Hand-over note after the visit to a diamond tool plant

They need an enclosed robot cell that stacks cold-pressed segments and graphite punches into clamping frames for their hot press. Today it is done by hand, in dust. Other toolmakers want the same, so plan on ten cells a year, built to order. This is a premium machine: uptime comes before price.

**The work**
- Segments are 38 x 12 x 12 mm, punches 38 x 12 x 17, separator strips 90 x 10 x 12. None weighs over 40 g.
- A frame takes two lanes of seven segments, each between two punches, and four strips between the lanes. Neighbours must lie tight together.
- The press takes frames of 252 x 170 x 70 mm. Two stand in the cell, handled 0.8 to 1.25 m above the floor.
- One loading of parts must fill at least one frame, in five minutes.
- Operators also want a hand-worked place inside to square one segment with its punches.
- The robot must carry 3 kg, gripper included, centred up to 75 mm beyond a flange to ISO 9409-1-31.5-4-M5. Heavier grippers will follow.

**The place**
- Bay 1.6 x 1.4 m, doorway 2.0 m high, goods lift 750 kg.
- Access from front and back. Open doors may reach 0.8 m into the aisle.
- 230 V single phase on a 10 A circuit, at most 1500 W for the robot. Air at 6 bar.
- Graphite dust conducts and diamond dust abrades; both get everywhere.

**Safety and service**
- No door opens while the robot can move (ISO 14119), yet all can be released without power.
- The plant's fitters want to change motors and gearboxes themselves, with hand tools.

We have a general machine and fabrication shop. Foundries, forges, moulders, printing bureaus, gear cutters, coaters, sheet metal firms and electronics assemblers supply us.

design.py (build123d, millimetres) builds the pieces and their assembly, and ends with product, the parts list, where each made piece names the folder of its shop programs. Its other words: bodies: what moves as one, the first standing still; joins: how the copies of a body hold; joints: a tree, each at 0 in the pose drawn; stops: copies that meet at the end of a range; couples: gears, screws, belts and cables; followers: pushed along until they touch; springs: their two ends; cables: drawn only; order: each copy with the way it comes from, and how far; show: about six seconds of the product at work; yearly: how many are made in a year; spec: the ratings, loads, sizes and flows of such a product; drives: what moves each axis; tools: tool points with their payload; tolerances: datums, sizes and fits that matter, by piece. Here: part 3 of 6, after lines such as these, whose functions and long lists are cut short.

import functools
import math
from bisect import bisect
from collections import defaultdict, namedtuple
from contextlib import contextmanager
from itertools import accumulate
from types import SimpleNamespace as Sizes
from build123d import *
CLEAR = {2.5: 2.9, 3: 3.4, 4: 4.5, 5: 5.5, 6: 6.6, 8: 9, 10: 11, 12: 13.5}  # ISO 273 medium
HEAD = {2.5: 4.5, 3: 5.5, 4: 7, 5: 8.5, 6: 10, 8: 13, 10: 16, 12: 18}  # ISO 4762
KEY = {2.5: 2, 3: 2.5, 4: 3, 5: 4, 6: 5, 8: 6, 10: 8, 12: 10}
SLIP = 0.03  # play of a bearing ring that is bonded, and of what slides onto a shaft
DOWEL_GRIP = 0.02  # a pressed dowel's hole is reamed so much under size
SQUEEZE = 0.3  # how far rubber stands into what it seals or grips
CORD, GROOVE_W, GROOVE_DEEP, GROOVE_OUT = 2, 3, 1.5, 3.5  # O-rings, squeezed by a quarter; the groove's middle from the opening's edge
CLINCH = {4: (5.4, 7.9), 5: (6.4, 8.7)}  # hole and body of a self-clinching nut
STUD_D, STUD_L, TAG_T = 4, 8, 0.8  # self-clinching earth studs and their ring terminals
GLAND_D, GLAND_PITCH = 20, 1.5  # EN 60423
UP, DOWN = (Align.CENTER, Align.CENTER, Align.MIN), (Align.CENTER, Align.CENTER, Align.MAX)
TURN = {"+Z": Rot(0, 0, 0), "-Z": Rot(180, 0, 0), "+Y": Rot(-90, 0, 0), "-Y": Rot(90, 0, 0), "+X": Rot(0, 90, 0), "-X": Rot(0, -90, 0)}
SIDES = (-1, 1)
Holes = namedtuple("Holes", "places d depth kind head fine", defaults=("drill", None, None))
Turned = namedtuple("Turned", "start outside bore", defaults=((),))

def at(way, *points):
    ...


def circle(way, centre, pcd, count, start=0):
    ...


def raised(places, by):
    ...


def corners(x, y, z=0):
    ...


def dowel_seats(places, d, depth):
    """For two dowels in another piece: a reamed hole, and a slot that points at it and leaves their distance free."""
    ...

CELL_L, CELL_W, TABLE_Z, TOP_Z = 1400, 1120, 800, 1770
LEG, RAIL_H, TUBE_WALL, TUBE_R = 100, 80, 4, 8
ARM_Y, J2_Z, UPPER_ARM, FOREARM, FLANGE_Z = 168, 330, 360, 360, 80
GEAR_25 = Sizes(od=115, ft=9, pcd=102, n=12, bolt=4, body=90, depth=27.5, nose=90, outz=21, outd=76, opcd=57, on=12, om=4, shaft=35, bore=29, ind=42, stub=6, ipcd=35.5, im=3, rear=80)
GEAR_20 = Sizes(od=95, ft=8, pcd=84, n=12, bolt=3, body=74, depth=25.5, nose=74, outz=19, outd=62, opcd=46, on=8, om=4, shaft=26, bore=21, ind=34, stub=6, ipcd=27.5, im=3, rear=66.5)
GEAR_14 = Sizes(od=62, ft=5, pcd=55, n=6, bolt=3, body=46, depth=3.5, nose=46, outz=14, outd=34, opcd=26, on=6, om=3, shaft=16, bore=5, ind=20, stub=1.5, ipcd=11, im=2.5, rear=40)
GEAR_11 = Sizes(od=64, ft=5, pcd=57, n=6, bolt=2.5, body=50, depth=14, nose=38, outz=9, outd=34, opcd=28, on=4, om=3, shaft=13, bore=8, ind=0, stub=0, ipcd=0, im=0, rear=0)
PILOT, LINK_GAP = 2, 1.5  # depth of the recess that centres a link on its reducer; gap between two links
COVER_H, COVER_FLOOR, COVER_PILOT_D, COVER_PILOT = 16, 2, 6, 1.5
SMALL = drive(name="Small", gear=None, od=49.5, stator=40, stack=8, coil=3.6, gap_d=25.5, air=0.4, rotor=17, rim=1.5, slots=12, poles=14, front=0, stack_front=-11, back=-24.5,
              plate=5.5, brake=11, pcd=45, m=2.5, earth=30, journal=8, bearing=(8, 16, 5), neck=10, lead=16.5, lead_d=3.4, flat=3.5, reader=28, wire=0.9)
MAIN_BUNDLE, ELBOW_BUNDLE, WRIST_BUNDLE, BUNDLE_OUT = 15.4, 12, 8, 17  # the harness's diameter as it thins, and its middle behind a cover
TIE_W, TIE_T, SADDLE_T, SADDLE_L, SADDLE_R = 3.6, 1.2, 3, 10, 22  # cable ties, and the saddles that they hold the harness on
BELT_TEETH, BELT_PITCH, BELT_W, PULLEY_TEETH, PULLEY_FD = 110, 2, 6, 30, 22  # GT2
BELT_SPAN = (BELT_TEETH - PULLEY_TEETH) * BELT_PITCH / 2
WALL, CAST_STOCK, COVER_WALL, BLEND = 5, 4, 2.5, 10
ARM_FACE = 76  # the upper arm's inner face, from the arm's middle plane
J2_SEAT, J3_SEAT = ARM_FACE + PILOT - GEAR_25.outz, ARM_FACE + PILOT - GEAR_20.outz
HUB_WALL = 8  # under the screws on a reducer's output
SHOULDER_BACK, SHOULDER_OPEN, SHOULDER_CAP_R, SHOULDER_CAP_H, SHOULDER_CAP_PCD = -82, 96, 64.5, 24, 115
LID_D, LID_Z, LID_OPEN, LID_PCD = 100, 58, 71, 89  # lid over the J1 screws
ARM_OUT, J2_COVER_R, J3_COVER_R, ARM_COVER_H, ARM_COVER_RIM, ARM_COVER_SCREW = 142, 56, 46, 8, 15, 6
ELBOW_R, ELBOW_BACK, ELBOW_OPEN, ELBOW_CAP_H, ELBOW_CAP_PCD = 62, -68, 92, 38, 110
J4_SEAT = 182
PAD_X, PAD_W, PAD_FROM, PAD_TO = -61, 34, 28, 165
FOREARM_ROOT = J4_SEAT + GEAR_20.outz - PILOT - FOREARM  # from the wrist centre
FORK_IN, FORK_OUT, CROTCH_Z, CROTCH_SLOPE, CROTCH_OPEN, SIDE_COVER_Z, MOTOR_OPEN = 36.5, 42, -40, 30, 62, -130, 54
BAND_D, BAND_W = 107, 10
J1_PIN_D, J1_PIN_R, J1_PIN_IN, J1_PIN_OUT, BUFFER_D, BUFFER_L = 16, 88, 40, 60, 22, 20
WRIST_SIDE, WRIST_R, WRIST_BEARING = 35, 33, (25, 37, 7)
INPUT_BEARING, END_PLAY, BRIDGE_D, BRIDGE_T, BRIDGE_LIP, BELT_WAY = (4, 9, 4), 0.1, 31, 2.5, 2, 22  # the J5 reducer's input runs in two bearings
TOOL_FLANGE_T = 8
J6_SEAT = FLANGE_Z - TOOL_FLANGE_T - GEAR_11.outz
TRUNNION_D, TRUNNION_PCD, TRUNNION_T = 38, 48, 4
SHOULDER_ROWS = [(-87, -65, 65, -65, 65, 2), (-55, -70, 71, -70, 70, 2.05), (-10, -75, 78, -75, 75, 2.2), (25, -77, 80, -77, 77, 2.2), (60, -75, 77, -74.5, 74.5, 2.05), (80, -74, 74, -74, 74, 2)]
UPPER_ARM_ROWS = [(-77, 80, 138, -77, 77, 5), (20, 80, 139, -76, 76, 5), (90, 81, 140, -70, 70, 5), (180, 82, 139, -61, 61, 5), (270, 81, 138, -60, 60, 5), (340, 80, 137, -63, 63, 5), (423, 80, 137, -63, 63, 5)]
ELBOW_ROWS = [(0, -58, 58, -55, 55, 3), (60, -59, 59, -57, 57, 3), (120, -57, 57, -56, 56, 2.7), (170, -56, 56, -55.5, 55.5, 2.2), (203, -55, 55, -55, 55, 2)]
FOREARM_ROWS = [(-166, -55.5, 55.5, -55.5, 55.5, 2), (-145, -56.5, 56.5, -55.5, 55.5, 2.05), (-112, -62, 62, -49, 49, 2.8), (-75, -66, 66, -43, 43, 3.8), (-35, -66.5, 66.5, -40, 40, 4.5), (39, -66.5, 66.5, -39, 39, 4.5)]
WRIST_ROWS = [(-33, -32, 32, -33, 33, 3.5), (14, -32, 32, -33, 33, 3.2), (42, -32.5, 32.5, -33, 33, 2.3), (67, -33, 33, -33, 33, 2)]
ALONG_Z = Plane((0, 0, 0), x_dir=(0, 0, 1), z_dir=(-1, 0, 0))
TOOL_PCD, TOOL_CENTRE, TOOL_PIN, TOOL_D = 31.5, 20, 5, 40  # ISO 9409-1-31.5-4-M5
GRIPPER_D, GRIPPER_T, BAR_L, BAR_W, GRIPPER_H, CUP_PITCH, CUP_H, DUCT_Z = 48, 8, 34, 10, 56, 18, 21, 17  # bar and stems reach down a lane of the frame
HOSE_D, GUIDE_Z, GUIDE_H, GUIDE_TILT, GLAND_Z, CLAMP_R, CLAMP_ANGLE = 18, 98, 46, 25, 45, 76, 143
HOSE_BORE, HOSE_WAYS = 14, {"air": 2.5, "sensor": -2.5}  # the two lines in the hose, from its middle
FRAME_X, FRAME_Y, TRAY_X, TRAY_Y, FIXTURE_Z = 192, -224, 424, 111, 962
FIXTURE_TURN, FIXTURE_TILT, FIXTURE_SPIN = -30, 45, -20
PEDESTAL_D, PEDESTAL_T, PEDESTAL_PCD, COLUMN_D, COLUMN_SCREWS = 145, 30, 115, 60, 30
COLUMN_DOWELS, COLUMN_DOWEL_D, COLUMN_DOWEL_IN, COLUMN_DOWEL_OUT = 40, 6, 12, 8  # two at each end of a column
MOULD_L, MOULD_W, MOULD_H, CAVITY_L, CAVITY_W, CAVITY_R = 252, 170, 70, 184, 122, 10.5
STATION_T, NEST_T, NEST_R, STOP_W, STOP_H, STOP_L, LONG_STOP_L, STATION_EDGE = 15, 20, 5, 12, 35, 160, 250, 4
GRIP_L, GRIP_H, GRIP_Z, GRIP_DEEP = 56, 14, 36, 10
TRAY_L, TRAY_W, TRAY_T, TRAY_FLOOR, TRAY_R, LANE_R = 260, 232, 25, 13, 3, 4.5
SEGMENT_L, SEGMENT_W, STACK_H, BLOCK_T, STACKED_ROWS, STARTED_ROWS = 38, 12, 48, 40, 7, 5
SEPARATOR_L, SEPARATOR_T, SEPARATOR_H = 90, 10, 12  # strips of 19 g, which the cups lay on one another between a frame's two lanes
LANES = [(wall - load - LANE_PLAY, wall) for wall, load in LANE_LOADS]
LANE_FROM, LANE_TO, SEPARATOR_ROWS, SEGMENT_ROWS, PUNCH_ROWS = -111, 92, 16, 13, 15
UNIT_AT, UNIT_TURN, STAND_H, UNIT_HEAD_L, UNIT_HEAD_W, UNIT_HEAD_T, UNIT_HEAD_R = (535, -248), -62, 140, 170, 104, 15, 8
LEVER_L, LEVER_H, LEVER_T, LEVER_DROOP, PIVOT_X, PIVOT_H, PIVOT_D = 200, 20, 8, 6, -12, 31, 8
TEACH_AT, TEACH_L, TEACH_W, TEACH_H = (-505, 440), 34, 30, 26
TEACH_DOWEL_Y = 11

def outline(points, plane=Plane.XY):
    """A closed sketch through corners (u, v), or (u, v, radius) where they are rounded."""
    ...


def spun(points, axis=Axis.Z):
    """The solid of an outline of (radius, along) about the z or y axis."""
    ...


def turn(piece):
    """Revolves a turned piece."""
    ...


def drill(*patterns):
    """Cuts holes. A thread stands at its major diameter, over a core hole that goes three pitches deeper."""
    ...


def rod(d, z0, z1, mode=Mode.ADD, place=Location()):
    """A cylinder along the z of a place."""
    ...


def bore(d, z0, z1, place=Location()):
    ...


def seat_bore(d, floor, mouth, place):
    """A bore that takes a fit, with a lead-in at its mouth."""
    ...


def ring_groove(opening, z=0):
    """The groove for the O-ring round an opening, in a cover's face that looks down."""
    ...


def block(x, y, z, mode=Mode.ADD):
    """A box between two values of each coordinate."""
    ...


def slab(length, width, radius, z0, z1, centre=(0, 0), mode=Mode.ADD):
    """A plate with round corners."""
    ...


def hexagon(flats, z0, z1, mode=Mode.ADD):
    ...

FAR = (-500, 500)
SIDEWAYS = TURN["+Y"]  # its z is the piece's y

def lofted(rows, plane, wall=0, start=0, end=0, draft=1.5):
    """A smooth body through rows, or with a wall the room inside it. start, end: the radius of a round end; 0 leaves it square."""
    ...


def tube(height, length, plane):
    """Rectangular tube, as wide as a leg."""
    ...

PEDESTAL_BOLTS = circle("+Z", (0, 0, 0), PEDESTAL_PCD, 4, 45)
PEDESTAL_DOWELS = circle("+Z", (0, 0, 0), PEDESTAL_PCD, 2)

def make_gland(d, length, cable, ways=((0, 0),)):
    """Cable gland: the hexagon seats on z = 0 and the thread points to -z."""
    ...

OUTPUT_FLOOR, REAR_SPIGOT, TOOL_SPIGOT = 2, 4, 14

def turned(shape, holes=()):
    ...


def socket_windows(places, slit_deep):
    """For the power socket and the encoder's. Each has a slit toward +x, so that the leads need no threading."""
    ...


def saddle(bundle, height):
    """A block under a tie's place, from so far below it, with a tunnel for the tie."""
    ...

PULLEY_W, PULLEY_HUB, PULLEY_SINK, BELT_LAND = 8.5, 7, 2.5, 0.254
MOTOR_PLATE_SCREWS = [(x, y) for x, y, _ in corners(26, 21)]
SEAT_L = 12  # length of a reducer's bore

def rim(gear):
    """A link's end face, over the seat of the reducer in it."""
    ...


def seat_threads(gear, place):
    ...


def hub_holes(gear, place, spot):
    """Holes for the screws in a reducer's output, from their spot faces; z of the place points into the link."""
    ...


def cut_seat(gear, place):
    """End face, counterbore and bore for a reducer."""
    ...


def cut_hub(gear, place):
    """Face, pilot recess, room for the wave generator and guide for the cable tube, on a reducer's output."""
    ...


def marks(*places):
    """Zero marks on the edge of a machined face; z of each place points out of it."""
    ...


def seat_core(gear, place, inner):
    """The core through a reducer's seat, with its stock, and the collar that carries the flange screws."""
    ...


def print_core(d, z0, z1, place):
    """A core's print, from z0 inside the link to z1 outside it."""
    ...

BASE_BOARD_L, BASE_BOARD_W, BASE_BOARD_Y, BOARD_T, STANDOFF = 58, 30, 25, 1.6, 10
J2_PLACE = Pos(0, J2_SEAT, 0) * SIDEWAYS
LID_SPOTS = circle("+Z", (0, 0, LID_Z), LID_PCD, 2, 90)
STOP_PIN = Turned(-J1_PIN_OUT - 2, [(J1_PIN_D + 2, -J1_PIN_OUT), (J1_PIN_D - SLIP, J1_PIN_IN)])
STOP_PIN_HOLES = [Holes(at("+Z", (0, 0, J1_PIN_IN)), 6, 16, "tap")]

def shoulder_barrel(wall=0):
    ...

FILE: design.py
def make_stop_pin():
    return turned(STOP_PIN, STOP_PIN_HOLES)


def make_stop_buffer():
    return turned(Turned(-J1_PIN_OUT, [(BUFFER_D, BUFFER_L - J1_PIN_OUT)], [(J1_PIN_D - 2 * SQUEEZE, BUFFER_L - J1_PIN_OUT)]))


CAP_SEAT = 6  # a cover's thickness under its screws' heads


def round_cap(r, height, edge, crown, pcd, opening):
    """A round cover on z = 0, with a rounded edge, a crowned face, sunk screws, and inside them an O-ring."""
    spots = circle("+Z", (0, 0, 0), pcd, 4, 45)
    with BuildPart() as cap:
        add(outer := spun([(0, 0), (r, 0), (r - 1, height - crown, edge), (r / 3, height, 4 * r), (0, height)]))
        t = COVER_WALL
        add(spun([(0, 0), (r - t, 0), (r - 1 - t, height - crown - t, edge - t), (r / 3, height - t, 4 * r), (0, height - t)]), mode=Mode.SUBTRACT)
        add(spun([(opening / 2, 0), (r - 1, 0), (r - 1, CAP_SEAT), (opening / 2, CAP_SEAT)]))  # flange
        with Locations(*spots):
            Cylinder(5.8, height, align=UP)
            Box(r - pcd / 2, 11.6, height, align=(Align.MIN, Align.CENTER, Align.MIN))  # web to the wall
        add(outer, mode=Mode.INTERSECT)
        ring_groove(opening)
        drill(Holes(raised(spots, height), CLEAR[4], height, head=(8, height - CAP_SEAT)))
    return cap.part


def make_shoulder_cap():
    return round_cap(SHOULDER_CAP_R, SHOULDER_CAP_H, 14, 5, SHOULDER_CAP_PCD, SHOULDER_OPEN)


def make_shoulder_lid():
    with BuildPart() as lid:
        rod(LID_D - 0.6, LID_Z, 100)
        add(shoulder_barrel(), mode=Mode.INTERSECT)
        add(shoulder_barrel(3) & spun([(0, 0), (LID_OPEN / 2 - 1, 0), (LID_OPEN / 2 - 1, 100), (0, 100)]), mode=Mode.SUBTRACT)
        ring_groove(LID_OPEN, LID_Z)
        drill(Holes(raised(LID_SPOTS, 30), CLEAR[4], 30, head=(8, 30 - CAP_SEAT)))
    return lid.part


# ---------------------------------------------------------------- upper arm: J2 is y, the arm runs along z

J3_IN_ARM = Pos(0, J3_SEAT, UPPER_ARM) * SIDEWAYS
ARM_ENDS = ((GEAR_25, J2_PLACE, 0, SHOULDER_ROWS[-1][2], J2_COVER_R), (GEAR_20, J3_IN_ARM, UPPER_ARM, ELBOW_R - 0.5, J3_COVER_R))  # reducer, its place, z, hub and cover radius
ARM_COVER_SPOTS = [circle("+Y", (0, ARM_OUT, z), 2 * (r - ARM_COVER_SCREW), 4, 45) for _, _, z, _, r in ARM_ENDS]
UPPER_ARM_HOLES = [*[hub_holes(gear, place, 12) for gear, place, *_ in ARM_ENDS], Holes(sum(ARM_COVER_SPOTS, []), 4, 8.5, "tap")]
# In the J2 hub, between its screws: two threads for the harness stay, and one for the upper arm's earth screw
HUB_FLOOR, STAY_R, STAY_FOOT, STAY_T, HARNESS_Y = GEAR_25.outz + HUB_WALL, 34.5, 5, 4, 110
*STAY_SCREWS, ARM_EARTH = [Rot(0, 0, angle) * Pos(STAY_R, 0, HUB_FLOOR) for angle in (-45, -135, -165)]
STAY_TIE = Pos(0, STAY_SCREWS[0].position.Y, HARNESS_Y - J2_SEAT) * TURN["-Y"]
STAY_HOLES = Holes(raised(STAY_SCREWS, STAY_FOOT + STAY_T), CLEAR[4], STAY_FOOT + STAY_T)
HUB_THREADS = Holes(raised([J2_PLACE * p for p in (*STAY_SCREWS, ARM_EARTH)], 3), 4, HUB_WALL + 3, "tap", (12, 3))
UPPER_ARM_MARKS = marks(*at("-Y", *[(hub, ARM_FACE, z) for _, _, z, hub, _ in ARM_ENDS]))


def upper_arm_body(wall=0):
    return lofted(UPPER_ARM_ROWS, ALONG_Z, wall, start=-UPPER_ARM_ROWS[0][0], end=UPPER_ARM_ROWS[-1][0] - UPPER_ARM)


@functools.cache
def upper_arm_skin():
    with BuildPart() as skin:
        add(upper_arm_body())
        for _, _, z, hub, cover in ARM_ENDS:
            rod(2 * hub, ARM_FACE - CAST_STOCK - 1, 105, place=Pos(0, 0, z) * SIDEWAYS)
            rod(2 * cover + 1, 115, ARM_OUT + CAST_STOCK, place=Pos(0, 0, z) * SIDEWAYS)
    return skin.part


@functools.cache
def upper_arm_room():
    with BuildPart() as room:
        add(upper_arm_body(WALL + 0.5))
        with Locations(*sum(ARM_COVER_SPOTS, [])):
            Cylinder(5.5, 14, align=DOWN, mode=Mode.SUBTRACT)  # bosses that keep the covers' threads blind
        for gear, _, z, _, cover in ARM_ENDS:
            place = Pos(0, 0, z) * SIDEWAYS
            bore(gear.outd + 6, ARM_FACE, ARM_FACE + PILOT + HUB_WALL + 1.5, place)  # pad for the screws
            add(print_core(2 * (cover - ARM_COVER_RIM), 115, ARM_OUT + 35, place))
    return room.part


def make_upper_arm():
    with BuildPart() as arm:
        add(upper_arm_skin())
        add(upper_arm_room(), mode=Mode.SUBTRACT)
        for gear, place, *_ in ARM_ENDS:
            cut_hub(gear, place)
        block(FAR, (ARM_OUT, ARM_OUT + 20), FAR, Mode.SUBTRACT)
        drill(*UPPER_ARM_HOLES, HUB_THREADS, UPPER_ARM_MARKS)
    return arm.part


def make_harness_stay():
    """A saddle on a bridge over the J2 screws."""
    x, y, z = STAY_SCREWS[0].position
    with BuildPart() as stay:
        for foot in STAY_SCREWS:
            rod(SADDLE_L - 1, 0, STAY_FOOT, place=foot)
        with BuildSketch(Plane.XY.offset(z + STAY_FOOT)), Locations((0, y)):
            SlotCenterToCenter(2 * x, SADDLE_L)
        extrude(amount=STAY_T)
        add(STAY_TIE * saddle(MAIN_BUNDLE, STAY_TIE.position.Z - z - STAY_FOOT))
        drill(STAY_HOLES)
    return stay.part


def arm_cover(r):
    with BuildPart() as cover:
        revolve(outline([(0, ARM_COVER_H - 3), (r - ARM_COVER_RIM - 2, ARM_COVER_H - 4), (r - ARM_COVER_RIM, 0), (r, 0), (r, ARM_COVER_H - 1.5, 4), (r / 3, ARM_COVER_H, 4 * r), (0, ARM_COVER_H)], Plane.XZ), Axis.Z)
        ring_groove(2 * (r - ARM_COVER_RIM))
        drill(Holes(circle("+Z", (0, 0, ARM_COVER_H), 2 * (r - ARM_COVER_SCREW), 4, 45), CLEAR[4], ARM_COVER_H, head=(8, ARM_COVER_H - 3)))
    return cover.part


def make_j2_cover():
    return arm_cover(J2_COVER_R)


def make_j3_cover():
    return arm_cover(J3_COVER_R)


# ---------------------------------------------------------------- elbow: J3 is y, J4 is z

J3_PLACE, J4_PLACE = Pos(0, J3_SEAT, 0) * SIDEWAYS, Pos(0, 0, J4_SEAT)
ELBOW_CAP_SPOTS = circle("-Y", (0, ELBOW_BACK, 0), ELBOW_CAP_PCD, 4, 45)
GUIDE_SPAN = 52
GUIDE_SCREWS = at("-X", *[(PAD_X, 0, GUIDE_Z + s * GUIDE_SPAN / 2) for s in SIDES])
ELBOW_HOLES = [seat_threads(GEAR_20, J3_PLACE), seat_threads(GEAR_20, J4_PLACE), Holes(ELBOW_CAP_SPOTS, 4, 9, "tap"), Holes(GUIDE_SCREWS, 5, 13, "tap"), Holes(at("-X", (PAD_X, 0, GLAND_Z)), GLAND_D, 16, "tap", fine=GLAND_PITCH)]
ELBOW_MARKS = marks(J3_PLACE * Pos(ELBOW_R, 0, rim(GEAR_20)), J4_PLACE * Pos(ELBOW_ROWS[-1][2], 0, rim(GEAR_20)))


def elbow_barrel(wall):
    r = ELBOW_R - wall
    return spun([(0, ELBOW_BACK - CAST_STOCK - 1), (r, ELBOW_BACK - CAST_STOCK - 1), (r + 2.5, 0, 600), (r, ARM_FACE + CAST_STOCK), (0, ARM_FACE + CAST_STOCK)], Axis.Y)


@functools.cache
def elbow_skin():
    with BuildPart() as skin:
        add(elbow_barrel(0))
        add(lofted(ELBOW_ROWS, ALONG_Z))
        fillet(skin.edges(Select.NEW), BLEND)
        with BuildSketch(Plane.YZ.offset(PAD_X - 2.5)), Locations((0, (PAD_FROM + PAD_TO) / 2)):
            RectangleRounded(PAD_W, PAD_TO - PAD_FROM, 12)
        extrude(amount=16, taper=-12)
    return skin.part


@functools.cache
def elbow_room():
    ways, collars = zip(*[seat_core(GEAR_20, place, ELBOW_R) for place in (J3_PLACE, J4_PLACE)])
    with BuildPart() as room:
        add([elbow_barrel(WALL), lofted(ELBOW_ROWS, ALONG_Z, WALL)])
        add(list(collars), mode=Mode.SUBTRACT)
        block(FAR, (ELBOW_BACK - 20, ELBOW_BACK + 7), FAR, Mode.SUBTRACT)  # flange for the cap
        add([*ways, print_core(ELBOW_OPEN, ELBOW_BACK + 10, ELBOW_BACK - 30, SIDEWAYS)])
    return room.part

def make_elbow():
    with BuildPart() as elbow:
        add(elbow_skin())
        add(elbow_room(), mode=Mode.SUBTRACT)
        cut_seat(GEAR_20, J3_PLACE)
        cut_seat(GEAR_20, J4_PLACE)
        block(FAR, (ELBOW_BACK - 20, ELBOW_BACK), FAR, Mode.SUBTRACT)
        block((PAD_X - 20, PAD_X), FAR, (PAD_FROM - 6, PAD_TO + 10), Mode.SUBTRACT)
        drill(*ELBOW_HOLES, ELBOW_MARKS)
    return elbow.part


def make_elbow_cap():
    return round_cap(ELBOW_R, ELBOW_CAP_H, 14, 4, ELBOW_CAP_PCD, ELBOW_OPEN)


def make_elbow_gland(length):
    """It grips the hose, and a slit insert in its thread shuts the arm against dust round the two lines"""
    with BuildPart() as gland:
        add(make_gland(GLAND_D, length, HOSE_BORE))
        rod(HOSE_BORE, -length, 0)
        for line, y in HOSE_WAYS.items():
            bore(HARNESS[line, None], -length, 0, Pos(0, y))
    return gland.part


GUIDE_HOLES = Holes(at("+Z", *[(s * GUIDE_SPAN / 2, 0, 6) for s in SIDES]), CLEAR[5], 6)
GUIDE_EYE = Pos(0, 0, GUIDE_H) * Rot(0, 90 + GUIDE_TILT, 0)


def make_hose_guide():
    """The hose slides through its eye; z rises from the pad and x runs along the arm."""
    with BuildPart() as guide:
        slab(GUIDE_SPAN + 14, 26, 6, 0, 6)
        slab(14, 22, 4, 6, GUIDE_H - 10)
        add(GUIDE_EYE * spun([(0, -10), (HOSE_D / 2 + 12, -10, 3), (HOSE_D / 2 + 12, 10, 3), (0, 10)]))
        r = HOSE_D / 2 + 2
        add(GUIDE_EYE * spun([(0, -14), (r + 9, -14), (r, -5, 9), (r, 5, 9), (r + 17, 22), (0, 22)]), mode=Mode.SUBTRACT)  # flared at both ends; the front flare runs out through the post
        drill(GUIDE_HOLES)
    return guide.part


# ---------------------------------------------------------------- forearm: J4 is z, J5 is y

J4_IN_FOREARM = Pos(0, 0, J4_SEAT - FOREARM)
J5_PLACE = Pos(0, FORK_OUT + GEAR_14.ft, 0) * TURN["-Y"]
J5_MOTOR = Pos(0, FORK_OUT, -BELT_SPAN) * SIDEWAYS
PULLEY_Y = J5_PLACE.position.Y + GEAR_14.depth + GEAR_14.stub
SIDE_COVER_SPOTS = [(s * 26, z) for s in SIDES for z in (-38, -118)]
BRACKET_Z, BRACKET_SCREWS = -46, [(s * 22, -62) for s in SIDES]  # for the J6 sockets
FOREARM_MARKS = marks(*at("-Z", (FOREARM_ROWS[1][2], 0, FOREARM_ROOT + BAND_W + 1)), Pos(0, FORK_IN, FOREARM_ROWS[-1][0]))
FOREARM_HOLES = [
    hub_holes(GEAR_20, J4_IN_FOREARM, 14.5),
    Holes(at("+Y", *[(x, FORK_OUT, z) for x, z in SIDE_COVER_SPOTS]) + [J5_MOTOR * Pos(*p) for p in MOTOR_PLATE_SCREWS] + circle("+Y", (0, FORK_OUT, 0), GEAR_14.pcd, GEAR_14.n, 30), 3, 7.5, "tap"),
    Holes(at("-Y", *[(x, -FORK_OUT, z) for x, z in SIDE_COVER_SPOTS + BRACKET_SCREWS]) + circle("-Y", (0, -FORK_OUT, 0), TRUNNION_PCD, 4, 45), 3, 7.5, "tap"),
]


@functools.cache
def forearm_skin(wall=0):
    return lofted(FOREARM_ROWS, ALONG_Z, wall, end=39)


def over_crotch(lower=0):
    """All that lies beyond the ridge between the prongs, whose slopes let the wrist swing."""
    ridge, fall = CROTCH_Z - lower, 80 * math.tan(math.radians(CROTCH_SLOPE))
    with BuildPart() as wedge:
        extrude(outline([(-80, ridge - fall), (0, ridge, 20), (80, ridge - fall), (80, 60), (-80, 60)], Plane.XZ), 80, both=True)
    return wedge.part


def fork_gap():
    wide = FORK_IN + 80 * math.tan(math.radians(1.2))  # draft
    with BuildPart() as gap:
        extrude(outline([(-80, -wide), (0, -FORK_IN), (80, -wide), (80, wide), (0, FORK_IN), (-80, wide)]), 100, both=True)
        add(over_crotch(), mode=Mode.INTERSECT)
    return gap.part


MOTOR_WAY = Pos(0, 0, -BELT_SPAN - 1) * SIDEWAYS


@functools.cache
def forearm_room():
    with BuildPart() as room:
        add(forearm_skin(WALL))
        add(over_crotch(WALL + 1), mode=Mode.SUBTRACT)
        block(FAR, FAR, (-200, FOREARM_ROOT + PILOT + HUB_WALL + 1.5), Mode.SUBTRACT)
        for s in SIDES:
            block(FAR, (s * (FORK_IN - 1), s * 90), (SIDE_COVER_Z - 6, 0), Mode.SUBTRACT)
            add(print_core(MOTOR_OPEN - 6, 0, s * 75, MOTOR_WAY))
    return room.part


def make_forearm():
    with BuildPart() as forearm:
        add(forearm_skin())
        add(forearm_room(), mode=Mode.SUBTRACT)
        cut_hub(GEAR_20, J4_IN_FOREARM)
        add(spun([(BAND_D / 2, FOREARM_ROOT), (70, FOREARM_ROOT), (70, FOREARM_ROOT + BAND_W + 1), (BAND_D / 2, FOREARM_ROOT + BAND_W + 1)]), mode=Mode.SUBTRACT)  # seat of the hose clamp
        add(fork_gap(), mode=Mode.SUBTRACT)
        for s in SIDES:
            block(FAR, (s * FORK_OUT, s * 90), (SIDE_COVER_Z, 60), Mode.SUBTRACT)
        bore(CROTCH_OPEN, CROTCH_Z - 26, CROTCH_Z)
        bore(MOTOR_OPEN, FORK_IN - 2, FORK_OUT, MOTOR_WAY)
        seat_bore(GEAR_14.nose + 0.03, 0, FORK_OUT, SIDEWAYS)
        seat_bore(TRUNNION_D + 0.03, 0, -FORK_OUT, SIDEWAYS)
        drill(*FOREARM_HOLES, FOREARM_MARKS)
    return forearm.part


# The J5 reducer's input, with z along the forearm's y. Its shaft carries wave generator and pulley between a bearing in the wrist and one in a bridge.
REDUCER_BACK = PULLEY_Y - GEAR_14.stub
INNER_BEARING, OUTER_BEARING = J5_PLACE.position.Y - GEAR_14.outz + 1.5 - INPUT_BEARING[2], PULLEY_Y + PULLEY_W + 0.5
BRIDGE_FLOOR, BRIDGE_TOP, BRIDGE_ROOM, RING_RELIEF = OUTER_BEARING + INPUT_BEARING[2] + END_PLAY, OUTER_BEARING + INPUT_BEARING[2] + 1.5, PULLEY_FD + 2, 7
INPUT_SHAFT = Turned(INNER_BEARING, [(INPUT_BEARING[0] - SLIP, INNER_BEARING + INPUT_BEARING[2]), (GEAR_14.bore, OUTER_BEARING), (INPUT_BEARING[0] - SLIP, OUTER_BEARING + INPUT_BEARING[2])])
BRIDGE = Turned(REDUCER_BACK - BRIDGE_LIP, [(GEAR_14.body + 3, REDUCER_BACK + BRIDGE_T), (BRIDGE_D, BRIDGE_TOP)])
BRIDGE_HOLES = [Holes(circle("+Z", (0, 0, REDUCER_BACK + BRIDGE_T), GEAR_14.rear, 4, 45), CLEAR[3], BRIDGE_T), Holes(at("+Z", (0, 0, BRIDGE_TOP)), RING_RELIEF, BRIDGE_TOP - OUTER_BEARING)]


def make_bend_input_shaft():
    return turned(INPUT_SHAFT)


def make_pulley_bridge():
    """Centred on the reducer's body, and open toward the motor, so that it goes on over the belt."""
    with BuildPart() as bridge:
        turn(BRIDGE)
        seat_bore(GEAR_14.body + SLIP, REDUCER_BACK, BRIDGE.start, Location())
        bore(BRIDGE_ROOM, REDUCER_BACK, OUTER_BEARING)
        block((-BELT_WAY / 2, BELT_WAY / 2), (0, GEAR_14.body), (BRIDGE.start, OUTER_BEARING), Mode.SUBTRACT)
        seat_bore(INPUT_BEARING[1] + SLIP, BRIDGE_FLOOR, OUTER_BEARING, Location())
        drill(*BRIDGE_HOLES)
    return bridge.part


def bridge_boss(wall):
    """The low swell of a cover over the bridge."""
    r, top = BRIDGE_D / 2 + 1 + wall, BRIDGE_TOP + 0.7 + wall
    return spun([(0, FORK_OUT), (r + 7, FORK_OUT), (r + 7, top - 7), (r, top, 4), (0, top)], Axis.Y)


def make_forearm_cover():
    """Either side of the fork: the belt lies under one, the J6 cable under the other."""
    spots = at("+Y", *[(x, FORK_OUT, z) for x, z in SIDE_COVER_SPOTS])
    with BuildPart() as hollow:
        add([forearm_skin(COVER_WALL), bridge_boss(0)])
        block(FAR, FAR, (SIDE_COVER_Z + 0.5 + COVER_WALL, 60), Mode.INTERSECT)
        with Locations(*spots):
            Cylinder(4.8, 40, align=UP, mode=Mode.SUBTRACT)
    with BuildPart() as cover:
        add([forearm_skin(), bridge_boss(COVER_WALL)])
        block(FAR, (FORK_OUT, 90), (SIDE_COVER_Z + 0.5, 60), Mode.INTERSECT)
        add(hollow.part, mode=Mode.SUBTRACT)
        drill(Holes(raised(spots, 30), CLEAR[3], 30, head=(6.4, 30 - 5)))
    return cover.part


BRACKET_T, BRACKET_H = 3, 16
BRACKET_SOCKETS = [Pos(s * 8.5, -FORK_OUT - 9, BRACKET_Z) * Rot(0, 0, -90) * TURN["-Z"] for s in (1, -1)]
BRACKET_HOLES = Holes(at("-Y", *[(x, -FORK_OUT - BRACKET_T, z) for x, z in BRACKET_SCREWS]), CLEAR[3], BRACKET_T)


def make_socket_bracket():
    """Holds the sockets of the J6 drive's leads on the fork's cheek, under the cover."""
    x, z = BRACKET_SCREWS[1]
    with BuildPart() as bracket:
        block((-x - 4, x + 4), (-FORK_OUT - BRACKET_T, -FORK_OUT), (z - 4, BRACKET_Z + COVER_FLOOR))
        block((3 - x, x - 3), (-FORK_OUT - BRACKET_H, -FORK_OUT), (BRACKET_Z, BRACKET_Z + COVER_FLOOR))
        socket_windows(BRACKET_SOCKETS, COVER_FLOOR)
        drill(BRACKET_HOLES)
    return bracket.part


def make_fork_plug():
    """Closes the way to the J4 screws, flush with the ridge; it is bedded in silicone, which can be cut out."""
    with BuildPart() as plug:
        rod(CROTCH_OPEN - 0.3, CROTCH_Z - 30, CROTCH_Z)
        add(over_crotch(WALL), mode=Mode.INTERSECT)
        add(over_crotch(), mode=Mode.SUBTRACT)
    return plug.part


CLAMP_EAR = Pos(-BAND_D / 2 - 10, 0, BAND_W / 2)


def make_hose_clamp():
    """A slit band round the forearm's root, with an eye for the gland that grips the hose's end."""
    with BuildPart() as clamp:
        rod(BAND_D + 7, 0, BAND_W)
        slab(20, 16, 3, 0, BAND_W, (CLAMP_EAR.position.X + 2, 0))
        slab(20, 22, 3, 0, BAND_W, (BAND_D / 2 + 6, 0))
        rod(GLAND_D + 11, 0, BAND_W, place=Pos(CLAMP_R, 0))
        bore(BAND_D, 0, BAND_W)
        bore(GLAND_D + 0.5, 0, BAND_W, Pos(CLAMP_R, 0))
        block((-BAND_D, 0), (-1, 1), FAR, Mode.SUBTRACT)
        bore(CLEAR[4], -8, 8, CLAMP_EAR * SIDEWAYS)
    return clamp.part


TRUNNION_BORE = 18
TRUNNION = Turned(-FORK_OUT - TRUNNION_T, [(TRUNNION_PCD + 8, -FORK_OUT), (TRUNNION_D, -FORK_IN), (WRIST_BEARING[0] + 3.4, -WRIST_SIDE), (WRIST_BEARING[0] - SLIP, WRIST_BEARING[2] - WRIST_SIDE)], [(TRUNNION_BORE, WRIST_BEARING[2] - WRIST_SIDE)])
TRUNNION_HOLES = [Holes(circle("-Z", (0, 0, TRUNNION.start), TRUNNION_PCD, 4, 45), CLEAR[3], TRUNNION_T)]


def make_trunnion():
    return turned(TRUNNION, TRUNNION_HOLES)


# ---------------------------------------------------------------- wrist: J5 is y, J6 is z

J6_PLACE = Pos(0, 0, J6_SEAT) * Rot(0, 0, -90)  # the drive's leads face the trunnion
WRIST_FACE = J5_PLACE.position.Y - GEAR_14.outz  # floor of the pilot on the J5 output
WRIST_POCKET, WRIST_WALL = GEAR_14.outd - 1, 4.5
WRIST_BEARING_FLOOR = WRIST_BEARING[2] + 0.5 - WRIST_SIDE  # the outer ring floats, so the reducer alone places the wrist along J5
WRIST_MARKS = marks(Pos(0, WRIST_R, J6_SEAT))  # for J5 and J6
WRIST_HOLES = [seat_threads(GEAR_11, J6_PLACE), Holes(circle("+Y", (0, WRIST_FACE, 0), GEAR_14.opcd, GEAR_14.on), CLEAR[3], WRIST_WALL)]
WRIST_RELIEF = Holes(at("+Y", (0, WRIST_FACE, 0)), RING_RELIEF, WRIST_WALL)


@functools.cache
def wrist_skin():
    with BuildPart() as skin:
        add(lofted(WRIST_ROWS, ALONG_Z, start=WRIST_R))
        rod(47, -WRIST_SIDE - 3, WRIST_SIDE + 3, place=SIDEWAYS)
    return skin.part


@functools.cache
def wrist_room():
    r = SMALL.od / 2 + 1.75
    with BuildPart() as room:
        revolve(outline([(0, -WRIST_R + WALL), (r, -WRIST_R + WALL, r - 2), (r, J6_SEAT - SEAT_L), (r - 4, J6_SEAT - SEAT_L), (r - 4, J6_SEAT + 30), (0, J6_SEAT + 32)], Plane.XZ), Axis.Z)
        add(print_core(WRIST_POCKET - 5, 0, -WRIST_SIDE - 25, SIDEWAYS))
    return room.part


def make_wrist():
    with BuildPart() as wrist:
        add(wrist_skin())
        add(wrist_room(), mode=Mode.SUBTRACT)
        block(FAR, FAR, (J6_SEAT, J6_SEAT + 20), Mode.SUBTRACT)
        seat_bore(GEAR_11.body + 0.03, -SEAT_L - 2, 0, J6_PLACE)
        for s in SIDES:
            block(FAR, (s * WRIST_SIDE, s * 60), FAR, Mode.SUBTRACT)
        seat_bore(GEAR_14.outd + 0.04, WRIST_FACE, WRIST_SIDE, SIDEWAYS)
        bore(WRIST_POCKET, -WRIST_SIDE, WRIST_FACE - WRIST_WALL, SIDEWAYS)
        seat_bore(WRIST_BEARING[1] + SLIP, WRIST_BEARING_FLOOR, -WRIST_SIDE, SIDEWAYS)
        seat_bore(INPUT_BEARING[1] + SLIP, INNER_BEARING - END_PLAY, WRIST_FACE, SIDEWAYS)
        drill(*WRIST_HOLES, WRIST_RELIEF, WRIST_MARKS)
    return wrist.part


# ---------------------------------------------------------------- tool flange and gripper: z = 0 is the flange's face

TOOL_FLANGE = Turned(-TOOL_FLANGE_T - 2, [(TOOL_SPIGOT - 0.03, -TOOL_FLANGE_T), (TOOL_D, 0)], [(10, -4), (TOOL_CENTRE, 0)])
TOOL_SCREWS, FLANGE_SCREWS = circle("+Z", (0, 0, 0), TOOL_PCD, 4, 45), circle("+Z", (0, 0, 0), GEAR_11.opcd, GEAR_11.on)[1:]
TOOL_FLANGE_HOLES = [Holes(TOOL_SCREWS, 5, TOOL_FLANGE_T + 2, "tap"), Holes(FLANGE_SCREWS, CLEAR[3], TOOL_FLANGE_T, head=(6, 3.5)), Holes(at("+Z", (TOOL_PCD / 2, 0, 0)), TOOL_PIN, TOOL_FLANGE_T, "ream")]
TOOL_FLANGE_MARKS = marks(Pos(0, TOOL_D / 2))


def make_tool_flange():
    return turned(TOOL_FLANGE, [*TOOL_FLANGE_HOLES, TOOL_FLANGE_MARKS])


CUP_SPOTS = at("+Z", *[(s * CUP_PITCH / 2, 0, GRIPPER_H) for s in SIDES])
DUCT_ENDS = at("+X", (BAR_L / 2, 0, DUCT_Z)) + at("-X", (-BAR_L / 2, 0, DUCT_Z))
GRIPPER = Turned(-3, [(TOOL_CENTRE - 0.03, 0), (GRIPPER_D, GRIPPER_H)])
GRIPPER_HOLES = [
    Holes(raised(TOOL_SCREWS, GRIPPER_T), CLEAR[5], GRIPPER_T),
    Holes(at("-Z", (TOOL_PCD / 2, 0, 0)), TOOL_PIN + 0.1, 7),
    Holes(DUCT_ENDS, 3, BAR_L / 2 + 1),  # the vacuum's duct, with a branch to each cup
    Holes(CUP_SPOTS, 3.5, GRIPPER_H - DUCT_Z),
    Holes(DUCT_ENDS + CUP_SPOTS, 5, 6.5, "tap"),
]


def make_gripper():
    with BuildPart() as gripper:
        turn(GRIPPER)
        block(FAR, FAR, (GRIPPER_T, GRIPPER_H), Mode.SUBTRACT)
        slab(BAR_L, BAR_W, 1, GRIPPER_T, GRIPPER_H)
        drill(*GRIPPER_HOLES)
    return gripper.part


def make_cup_fitting():
    with BuildPart() as fitting:
        hexagon(8, 0, 3)
        turn(Turned(-5, [(5, CUP_H - 6), (3.5, CUP_H - 3.5)], [(1.8, CUP_H - 3.5)]))
    return fitting.part


def make_cup():
    with BuildPart() as cup:
        revolve(outline([(1.75, CUP_H - 6), (2.75, CUP_H - 6), (2.75, CUP_H - 4), (4, CUP_H - 0.4), (4, CUP_H), (2.6, CUP_H - 1), (1.75, CUP_H - 1)], Plane.XZ), Axis.Z)
    return cup.part


ELBOW_FITTING_H, ELBOW_FITTING_L = 12, 18.5


def make_air_fitting():
    """Push-in elbow: its thread points to -z and the tube comes in from +x."""
    outlet = Pos(0, 0, ELBOW_FITTING_H) * TURN["+X"]
    with BuildPart() as fitting:
        hexagon(8, 0, 4)
        rod(5, -4, 0)
        rod(10, 4, ELBOW_FITTING_H + 6)
        rod(9.6, 0, ELBOW_FITTING_L, place=outlet)
        bore(2.5, -4, ELBOW_FITTING_H + 1.5)
        bore(2.4, 0, ELBOW_FITTING_L, outlet)
        bore(4.2, 4, ELBOW_FITTING_L, outlet)
    return fitting.part


def make_vacuum_sensor():
    with BuildPart() as sensor:
        hexagon(10, 0, 4)
        turn(Turned(-4, [(5, 0), (9, 18)]))
    return sensor.part


# ================================================================ fixtures: x along the lower edge, y up the slope, z = 0 on the column

COLUMN_H = FIXTURE_Z - TABLE_Z - PEDESTAL_T
COLUMN_TOP = Pos(0, 0, COLUMN_H) * Rot(FIXTURE_TILT, 0, 0) * Rot(0, 0, FIXTURE_SPIN)
FIXTURE_SCREWS = at("+Z", *[(s * COLUMN_SCREWS / 2, 0, 0) for s in SIDES])
COLUMN_FOOT = [p * TURN["-Z"] for p in FIXTURE_SCREWS]
FIXTURE_DOWELS = at("+Z", *[(0, s * COLUMN_DOWELS / 2, 0) for s in SIDES])
COLUMN_PINS = [COLUMN_TOP * p for p in FIXTURE_DOWELS] + [p * TURN["-Z"] for p in FIXTURE_DOWELS]
COLUMN_HOLES = [Holes([COLUMN_TOP * p for p in FIXTURE_SCREWS] + COLUMN_FOOT, 8, 17, "tap"), Holes(COLUMN_PINS, COLUMN_DOWEL_D - DOWEL_GRIP, COLUMN_DOWEL_IN, "ream")]
ON_COLUMN = dowel_seats([p * TURN["-Z"] for p in FIXTURE_DOWELS], COLUMN_DOWEL_D, COLUMN_DOWEL_OUT + 1)  # in the underside of a tray or station plate
PEDESTAL_FLANGE = Turned(0, [(PEDESTAL_D, PEDESTAL_T)])
PEDESTAL_HOLES = [
    *[Holes(places, CLEAR[8], PEDESTAL_T, head=(15, 9)) for places in (raised(PEDESTAL_BOLTS, PEDESTAL_T), COLUMN_FOOT)],
    *dowel_seats(raised(FIXTURE_DOWELS, PEDESTAL_T), COLUMN_DOWEL_D, COLUMN_DOWEL_OUT + 1),
    *dowel_seats([p * TURN["-Z"] for p in PEDESTAL_DOWELS], 8, 12),
]


def make_pedestal_flange():
    return turned(PEDESTAL_FLANGE, PEDESTAL_HOLES)


def make_column():
    with BuildPart() as column:
        rod(COLUMN_D, 0, 2 * COLUMN_H)
        split(bisect_by=Plane(COLUMN_TOP), keep=Keep.BOTTOM)
        drill(*COLUMN_HOLES)
    return column.part


# The frame slides down to a bar at -y and another at +x.
STOP_BARS = [Pos(0, -(MOULD_W + STOP_W) / 2, STATION_T), Pos((MOULD_L + STOP_W) / 2, 0, STATION_T) * Rot(0, 0, 90)]
STOP_SCREWS = at("+Z", *[(s * (STOP_L / 2 - 20), 0, 0) for s in SIDES])
STATION_PLAN = (MOULD_L + STOP_W + 2 * STATION_EDGE, MOULD_W + STOP_W + 2 * STATION_EDGE, 5, (STOP_W / 2, -STOP_W / 2))
STATION_HOLES = [Holes(raised(FIXTURE_SCREWS, STATION_T), CLEAR[8], STATION_T), Holes([b * p for b in STOP_BARS for p in STOP_SCREWS], 5, STATION_T + 2, "tap"), *ON_COLUMN]
KEY_PIN_X, KEY_PIN_IN = -(MOULD_L + CAVITY_L) / 4, 15  # a frame seats only one way round, over this pin
NEST_HOLES = [Holes(raised(FIXTURE_SCREWS, NEST_T), CLEAR[8], NEST_T, head=(15, 10)), Holes(at("+Z", (KEY_PIN_X, 0, NEST_T)), 8 - DOWEL_GRIP, KEY_PIN_IN, "ream")]
STOP_HOLES = [Holes(raised(STOP_SCREWS, STOP_H), CLEAR[5], STOP_H, head=(9.5, 6))]
# The stack is built from the cavity's corner at +x and -y, on mica that keeps the heating current out of the frame.
# The operator lays mica, the first block and the filler bar, which runs under both lanes, into that corner. In one run the arm then
# builds the first lane, the wall of strips against it, and the second lane. The second block, closers and plates go in for clamping.
# Two screws press it along x; a third and fourth press each lane's rows together, on a pad that rocks to bear on both punches.
MICA_T, FILLER_W, CLOSER_W, PRESSURE_T, THRUST_T, THRUST_L, PRESSURE_H = 1, 21, 7, 10, 6, 36, 40
STACK_W, LINING_L = FILLER_W + STACKED_ROWS * SEGMENT_W + CLOSER_W, CAVITY_L - 2 * MICA_T
FILLER_L = 2 * SEGMENT_L + SEPARATOR_T - 1  # short, so that the screws press the rows
STACK_X, STACK_Y = CAVITY_L / 2 - MICA_T, MICA_T - CAVITY_W / 2
STACK_LANES = [STACK_X - BLOCK_T - SEGMENT_L / 2 - k * (SEGMENT_L + SEPARATOR_T) for k in range(2)]
CLAMP_SCREW_Z, CLAMP_SCREW_Y = 24, 30
RELIEF_D, RELIEF_IN = 20, 6.5
CAVITY_RELIEFS = [(x, y) for x, y, _ in corners(CAVITY_L / 2 - RELIEF_IN, CAVITY_W / 2 - RELIEF_IN)]  # room for the stack's corners
MOULD_HOLES = [
    Holes(at("-X", *[(-MOULD_L / 2, s * CLAMP_SCREW_Y, CLAMP_SCREW_Z) for s in SIDES]), 10, (MOULD_L - CAVITY_L) / 2 + 3, "tap"),
    Holes(at("+Y", *[(x, MOULD_W / 2, CLAMP_SCREW_Z) for x in STACK_LANES]), 10, (MOULD_W - CAVITY_W) / 2 + 3, "tap"),
    Holes(at("+Z", (0, -(MOULD_W + CAVITY_W) / 4, MOULD_H)), 10, 15),  # for a thermocouple
    Holes(at("+Z", *corners((MOULD_L + CAVITY_L) / 4, 52, MOULD_H)), 9, MOULD_H),  # for the press's guide pins
    Holes(at("-Z", (KEY_PIN_X, 0, 0)), 12, 11),
]


def make_station_plate():
    length, width, radius, centre = STATION_PLAN
    with BuildPart() as plate:
        slab(length, width, radius, 0, STATION_T, centre)
        drill(*STATION_HOLES)
    return plate.part


def make_nest_plate():
    with BuildPart() as plate:
        slab(MOULD_L - 1, MOULD_W - 1, NEST_R, 0, NEST_T)
        drill(*NEST_HOLES)
    return plate.part


def stop_bar(length):
    with BuildPart() as stop:
        Box(length, STOP_W, STOP_H, align=UP)
        drill(*STOP_HOLES)
    return stop.part


def make_long_stop():
    return stop_bar(LONG_STOP_L)


def make_short_stop():
    return stop_bar(STOP_L)


def make_clamping_frame():
    with BuildPart() as frame:
        Box(MOULD_L, MOULD_W, MOULD_H, align=UP)
        with BuildSketch():
            RectangleRounded(CAVITY_L, CAVITY_W, CAVITY_R)
            with Locations(*CAVITY_RELIEFS):
                Circle(RELIEF_D / 2)
        extrude(amount=MOULD_H, mode=Mode.SUBTRACT)
        with BuildSketch(Plane.XZ.offset(MOULD_W / 2)), Locations((0, GRIP_Z)):
            SlotOverall(GRIP_L, GRIP_H)  # finger recess
        extrude(amount=-GRIP_DEEP, mode=Mode.SUBTRACT)
        drill(*MOULD_HOLES)
    return frame.part


def make_pressure_plate():
    with BuildPart() as plate:
        Box(PRESSURE_T, STACK_W, PRESSURE_H, align=UP)
    return plate.part


def make_thrust_pad():
    with BuildPart() as pad:
        Box(THRUST_L, THRUST_T, PRESSURE_H, align=UP)
    return pad.part


def make_slab(length, width, height):
    """Of graphite or mica."""
    with BuildPart() as plate:
        Box(length, width, height, align=UP)
    return plate.part


def make_row(length, rows, height, width=SEGMENT_W):
    """Segments, punches or strips side by side, from y = 0 up the slope."""
    with BuildPart() as row:
        with Locations(*[(0, (k + 0.5) * width) for k in range(rows)]):
            Box(length, width, height, align=UP)
        with Locations(*[(0, k * width, height) for k in range(1, rows)]):
            Box(length, 0.8, 0.8, rotation=(45, 0, 0), mode=Mode.SUBTRACT)
    return row.part


GUIDE_BLOCKS = ((-55, 56), (48, 96))  # on the tray's upper rim: middle and length
GUIDE_BLOCK_Y, GUIDE_BLOCK_W, GUIDE_BLOCK_T, GUIDE_BLOCK_R = 111, 36, 10, 2
GUIDE_BLOCK_SCREWS = at("+Z", *[(s * 18, -7, 0) for s in SIDES])
TRAY_HOLES = [Holes(raised(FIXTURE_SCREWS, TRAY_T), CLEAR[8], TRAY_T, head=(14, TRAY_T - 4)), Holes([Pos(x, GUIDE_BLOCK_Y, TRAY_T) * p for x, _ in GUIDE_BLOCKS for p in GUIDE_BLOCK_SCREWS], 5, 12, "tap"), *ON_COLUMN]
LANE_RELIEF_D, LANE_RELIEF_IN = 8, 2.5  # the lowest row seats square in both corners
LANE_RELIEFS = Holes(at("+Z", *[(x, LANE_FROM + LANE_RELIEF_IN, TRAY_T) for x0, x1 in LANES for x in (x0 + LANE_RELIEF_IN, x1 - LANE_RELIEF_IN)]), LANE_RELIEF_D, TRAY_T - TRAY_FLOOR)
GUIDE_BLOCK_HOLES = [Holes(raised(GUIDE_BLOCK_SCREWS, GUIDE_BLOCK_T), CLEAR[5], GUIDE_BLOCK_T, head=(9.5, 5))]


def make_tray():
    with BuildPart() as tray:
        slab(TRAY_L, TRAY_W, TRAY_R, 0, TRAY_T)
        for x0, x1 in LANES:
            slab(x1 - x0, LANE_TO - LANE_FROM, LANE_R, TRAY_FLOOR, TRAY_T, ((x0 + x1) / 2, (LANE_FROM + LANE_TO) / 2), Mode.SUBTRACT)
        drill(*TRAY_HOLES, LANE_RELIEFS)
    return tray.part


def guide_block(length):
    with BuildPart() as guide:
        slab(length, GUIDE_BLOCK_W, GUIDE_BLOCK_R, 0, GUIDE_BLOCK_T)
        drill(*GUIDE_BLOCK_HOLES)
    return guide.part


def make_short_tray_block():
    return guide_block(GUIDE_BLOCKS[0][1])


def make_long_tray_block():
    return guide_block(GUIDE_BLOCKS[1][1])


FOLLOWER_W, FOLLOWER_H = 25, 15


def make_follower():
    """A weight that keeps a lane's rows down."""
    with BuildPart() as follower:
        Box(2 * SEGMENT_L, FOLLOWER_W, FOLLOWER_H, align=UP)
    return follower.part


TEACH_HOLES = [Holes(at("-Z", (0, 0, 0)), 6, 12, "tap"), Holes(at("-Z", (0, TEACH_DOWEL_Y, 0)), 5, 7, "ream")]


def make_teach_block():
    with BuildPart() as teach:
        Box(TEACH_W, TEACH_L, 2 * TEACH_H, align=UP)
        split(bisect_by=Plane(Pos(0, 0, TEACH_H) * Rot(FIXTURE_TILT, 0, 0)), keep=Keep.BOTTOM)
        drill(*TEACH_HOLES)
    return teach.part


# ---------------------------------------------------------------- setting unit: x runs out along the lever

# The lever's tail is an eccentric. It pushes a sprung ram, whose shoe squares a segment and its punches against a padded jaw.
# The three stand on end side by side, 46 along the jaw and 12 across it.
UNIT_HEAD_X, FORK_W, FORK_L, FORK_H, FORK_X, FORK_STEP_X, FORK_STEP_H = -30, 25, 60, 41, -22, -32, 29
FORK_SLOT, LEVER_EYE = LEVER_T + 0.5, PIVOT_D + 0.3
THROW, FORK_FLOOR = 5, 14
LEVER_STOP_D, LEVER_STOP_ALONG = 5, 11  # one pin stops the lever both ways: shut just past centre, and open just past upright
LEVER_STOP_UNDER = (LEVER_H + LEVER_STOP_D) / 2
LEVER_STOP = Pos(PIVOT_X, 0, PIVOT_H) * Rot(0, LEVER_DROOP, 0) * Pos(LEVER_STOP_ALONG, 0, -LEVER_STOP_UNDER)
LEVER_SWING = 180 - math.degrees(math.atan2(LEVER_STOP_UNDER, LEVER_STOP_ALONG) + math.acos((LEVER_STOP_ALONG**2 + THROW**2) / (2 * THROW * math.hypot(LEVER_STOP_ALONG, LEVER_STOP_UNDER))))
RAM_BACK = PIVOT_X - LEVER_H / 2 - THROW * math.cos(math.radians(LEVER_DROOP))
RAM_TRAVEL = THROW * (math.cos(math.radians(LEVER_DROOP)) - math.cos(math.radians(LEVER_SWING - LEVER_DROOP)))
RAM_L, RAM_H, RAM_NOSE_L, RAM_NOSE_H, RAM_PIN_D, RAM_PIN_X, RAM_PIN_Z = 48, 38, 15, 12, 6, -46, 22
SHOE_T, SHOE_L, SHOE_H, SHOE_LIFT = 6, 48, 15, 0.3
RAM_TIP = RAM_BACK - RAM_L  # the shoe's face
RAM_NOSE, SHOE_SCREW_Z = RAM_TIP + SHOE_T, RAM_NOSE_H / 2 + 1
RAM_HOLES = [Holes(at("-X", (RAM_NOSE, SHOE_SCREW_Z, 0)), 4, RAM_NOSE_L - SHOE_T + 2, "tap")]
SHOE_HOLES = [Holes(at("-X", (0, 0, SHOE_SCREW_Z - SHOE_LIFT)), CLEAR[4], SHOE_T, head=(8, 3))]
SPRING_D, SPRING_WIRE, SPRING_COILS, SPRING_FREE, SPRING_FITTED = 6, 0.6, 9, 22, 12  # in the ram's window, seated on the pin
SPRING_FROM = RAM_PIN_X + RAM_PIN_D / 2
RAM_WINDOW = ((RAM_PIN_X - RAM_PIN_D / 2 - RAM_TRAVEL, SPRING_FROM + SPRING_FITTED), (RAM_PIN_Z - RAM_PIN_D / 2 - 0.15, RAM_PIN_Z + RAM_PIN_D / 2 + 0.15))
RAM_OUTLINE = [(RAM_BACK, FORK_FLOOR), (RAM_BACK, RAM_H, 2), (RAM_BACK - 12, RAM_H, 8), (RAM_TIP + 14, FORK_STEP_H - 1, 8), (RAM_NOSE, RAM_NOSE_H), (RAM_NOSE, 0), (RAM_TIP + RAM_NOSE_L, 0, 1), (RAM_TIP + RAM_NOSE_L, FORK_FLOOR, 1)]
JAW_L, JAW_W, JAW_H, JAW_PAD_T, JAW_SQUEEZE = 50, 15, 15, 3, 0.5
JAW_FACE = RAM_TIP - SEGMENT_W + JAW_SQUEEZE - JAW_PAD_T
JAW_SCREWS = at("+Z", *[(0, s * 15, 0) for s in SIDES])
JAW_PLACE = Pos(JAW_FACE - JAW_W / 2, 0)
JAW_HOLES = [Holes(raised(JAW_SCREWS, JAW_H), CLEAR[5], JAW_H, head=(9.5, 6))]
UNIT_SCREWS = at("+Z", *[(0, s * 28, 0) for s in SIDES])
FORK_SCREWS = at("-Z", *[(FORK_X + s * 15, 0, 0) for s in SIDES])
FORK_PINS = {PIVOT_D: Pos(PIVOT_X, 0, PIVOT_H), RAM_PIN_D: Pos(RAM_PIN_X, 0, RAM_PIN_Z), LEVER_STOP_D: Pos(LEVER_STOP.position)}
UNIT_HEAD_HOLES = [Holes(raised(UNIT_SCREWS, UNIT_HEAD_T), CLEAR[8], UNIT_HEAD_T, head=(15, 9)), Holes(FORK_SCREWS, CLEAR[6], UNIT_HEAD_T), Holes(raised([JAW_PLACE * p for p in JAW_SCREWS], UNIT_HEAD_T), 5, 9, "tap")]
LEVER_FORK_HOLES = [Holes(FORK_SCREWS, 6, 11.5, "tap"), *[Holes([spot * Pos(0, FORK_W / 2) * TURN["+Y"]], d - DOWEL_GRIP, FORK_W, "ream") for d, spot in FORK_PINS.items()]]
LEVER_TAIL = -THROW - LEVER_H / 2
LEVER_OUTLINE = [(LEVER_TAIL, -LEVER_H / 2, LEVER_H / 2), (LEVER_L - 4, -LEVER_H / 2, 2), (LEVER_L - 4, LEVER_H / 2, 2), (LEVER_TAIL, LEVER_H / 2, LEVER_H / 2)]


def make_unit_stand():
    with BuildPart() as stand:
        tube(LEG, STAND_H, Plane.XY)
    return stand.part


def make_unit_head():
    with BuildPart() as head:
        slab(UNIT_HEAD_L, UNIT_HEAD_W, UNIT_HEAD_R, 0, UNIT_HEAD_T, (UNIT_HEAD_X, 0))
        drill(*UNIT_HEAD_HOLES)
    return head.part

def make_lever_fork():
    with BuildPart() as fork:
        block((FORK_X - FORK_L / 2, FORK_X + FORK_L / 2), (-FORK_W / 2, FORK_W / 2), (0, FORK_H))
        block((FORK_X - FORK_L, FORK_STEP_X), FAR, (FORK_STEP_H, FORK_H), Mode.SUBTRACT)
        block(FAR, (-FORK_SLOT / 2, FORK_SLOT / 2), (FORK_FLOOR, FORK_H), Mode.SUBTRACT)
        drill(*LEVER_FORK_HOLES)
    return fork.part


def make_lever():
    with BuildPart() as lever:
        extrude(outline([(-THROW, -LEVER_H / 2), *LEVER_OUTLINE[1:3], (-THROW, LEVER_H / 2)]), LEVER_T / 2, both=True)
        rod(LEVER_H, -LEVER_T / 2, LEVER_T / 2, place=Pos(-THROW, 0))
        bore(LEVER_EYE, -LEVER_T, LEVER_T)
    return lever.part


def make_ram():
    """It slides on the fork's floor and, with its nose, on the head; the pin in its window holds it down."""
    with BuildPart() as ram:
        extrude(outline(RAM_OUTLINE), LEVER_T / 2, both=True)
        block(*RAM_WINDOW, FAR, Mode.SUBTRACT)
        drill(*RAM_HOLES)
    return ram.part


def make_ram_shoe():
    """It bears on both punches and the segment at once; the head under it keeps it from turning."""
    with BuildPart() as shoe:
        block((0, SHOE_T), (-SHOE_L / 2, SHOE_L / 2), (0, SHOE_H))
        drill(*SHOE_HOLES)
    return shoe.part


def make_ram_spring():
    with BuildPart() as spring:
        rod(SPRING_D, 0, SPRING_FITTED)
        bore(SPRING_D - 2 * SPRING_WIRE, 0, SPRING_FITTED)
    return spring.part


def make_jaw():
    with BuildPart() as jaw:
        Box(JAW_W, JAW_L, JAW_H, align=UP)
        drill(*JAW_HOLES)
    return jaw.part


def make_jaw_pad():
    with BuildPart() as pad:
        block((JAW_W / 2, JAW_W / 2 + JAW_PAD_T), (-JAW_L / 2, JAW_L / 2), (1, JAW_H))
    return pad.part


def make_lever_grip():
    with BuildPart() as grip:
        with BuildSketch(Plane.YZ.offset(LEVER_L / 2)):
            RectangleRounded(LEVER_H + 8, LEVER_T + 10, 7)
        extrude(amount=LEVER_L / 2)
        fillet(grip.faces().sort_by(Axis.X)[-1].edges(), 2.5)
        block((0, LEVER_L - 4), (SQUEEZE - LEVER_H / 2, LEVER_H / 2 - SQUEEZE), (SQUEEZE - LEVER_T / 2, LEVER_T / 2 - SQUEEZE), Mode.SUBTRACT)
    return grip.part


# ================================================================ standard parts


def make_cap_screw(d, length):
    with BuildPart() as screw:
        rod(HEAD[d], 0, d)
        rod(d, -length, 0)
        hexagon(KEY[d], 0.45 * d, d, Mode.SUBTRACT)
    return screw.part


def make_button_screw(d, length):
    r, h = {4: 3.8, 5: 4.75, 6: 5.25}[d], 0.55 * d
    with BuildPart() as screw:
        revolve(outline([(0, -length), (d / 2, -length), (d / 2, 0), (r, 0), (r, 0.15 * h), (0.85 * r, 0.55 * h), (0.5 * r, h), (0, h)], Plane.XZ), Axis.Z)
        hexagon(0.62 * d, 0.3 * h, h, Mode.SUBTRACT)
    return screw.part


def make_sunk_screw(d, length):
    with BuildPart() as screw:
        revolve(outline([(0, -length), (d / 2, -length), (d / 2, -0.62 * d), (1.12 * d, 0), (0, 0)], Plane.XZ), Axis.Z)
        hexagon(0.6 * d, -0.44 * d, 0, Mode.SUBTRACT)
    return screw.part


def make_set_screw(d, length):
    with BuildPart() as screw:
        revolve(outline([(0, -length), (0.38 * d, -length), (d / 2, 0.12 * d - length), (d / 2, 0), (0, 0)], Plane.XZ), Axis.Z)
        hexagon(d / 2, -0.5 * d, 0, Mode.SUBTRACT)
    return screw.part


def make_dowel(d, length):
    return turned(Turned(0, [(d, length)]))


def make_clinch_nut(d):
    with BuildPart() as nut:
        rod(CLINCH[d][1], 0, 2)
        rod(CLINCH[d][0], -0.9, 0)
        bore(d, -0.9, 2)
    return nut.part


def make_clinch_stud():
    with BuildPart() as stud:
        revolve(outline([(0, 0), (STUD_D / 2, 0), (STUD_D / 2, STUD_L - 0.5), (STUD_D / 2 - 0.5, STUD_L), (0, STUD_L)], Plane.XZ), Axis.Z)
    return stud.part


def make_o_ring(bore_d):
    with BuildPart() as ring:
        Torus((bore_d + CORD) / 2, CORD / 2)
    return ring.part


def make_standoff():
    with BuildPart() as standoff:
        hexagon(5.5, 0, STANDOFF)
        bore(3, 0, STANDOFF)
    return standoff.part


# ================================================================ where each copy stands, and the order of assembly

PLACES, BODIES, JOINS, ORDER = defaultdict(list), defaultdict(list), [], []
BENCHES = [ORDER]  # the steps of the whole, then those of the groups that are being built aside
WORLD = Location()


def point(frame, *xyz):
    return [round(v, 3) for v in (frame * Pos(*xyz)).position]


def heading(frame, way="+Z"):
    return [round(v, 6) for v in (frame * TURN[way]).z_axis.direction]


def stand(name, place, body="frame"):
    """Gives a copy its place and its body, and returns its name."""
    PLACES[name].append(place)
    BODIES[body].append(copy := f"{name}-{len(PLACES[name])}")
    return copy
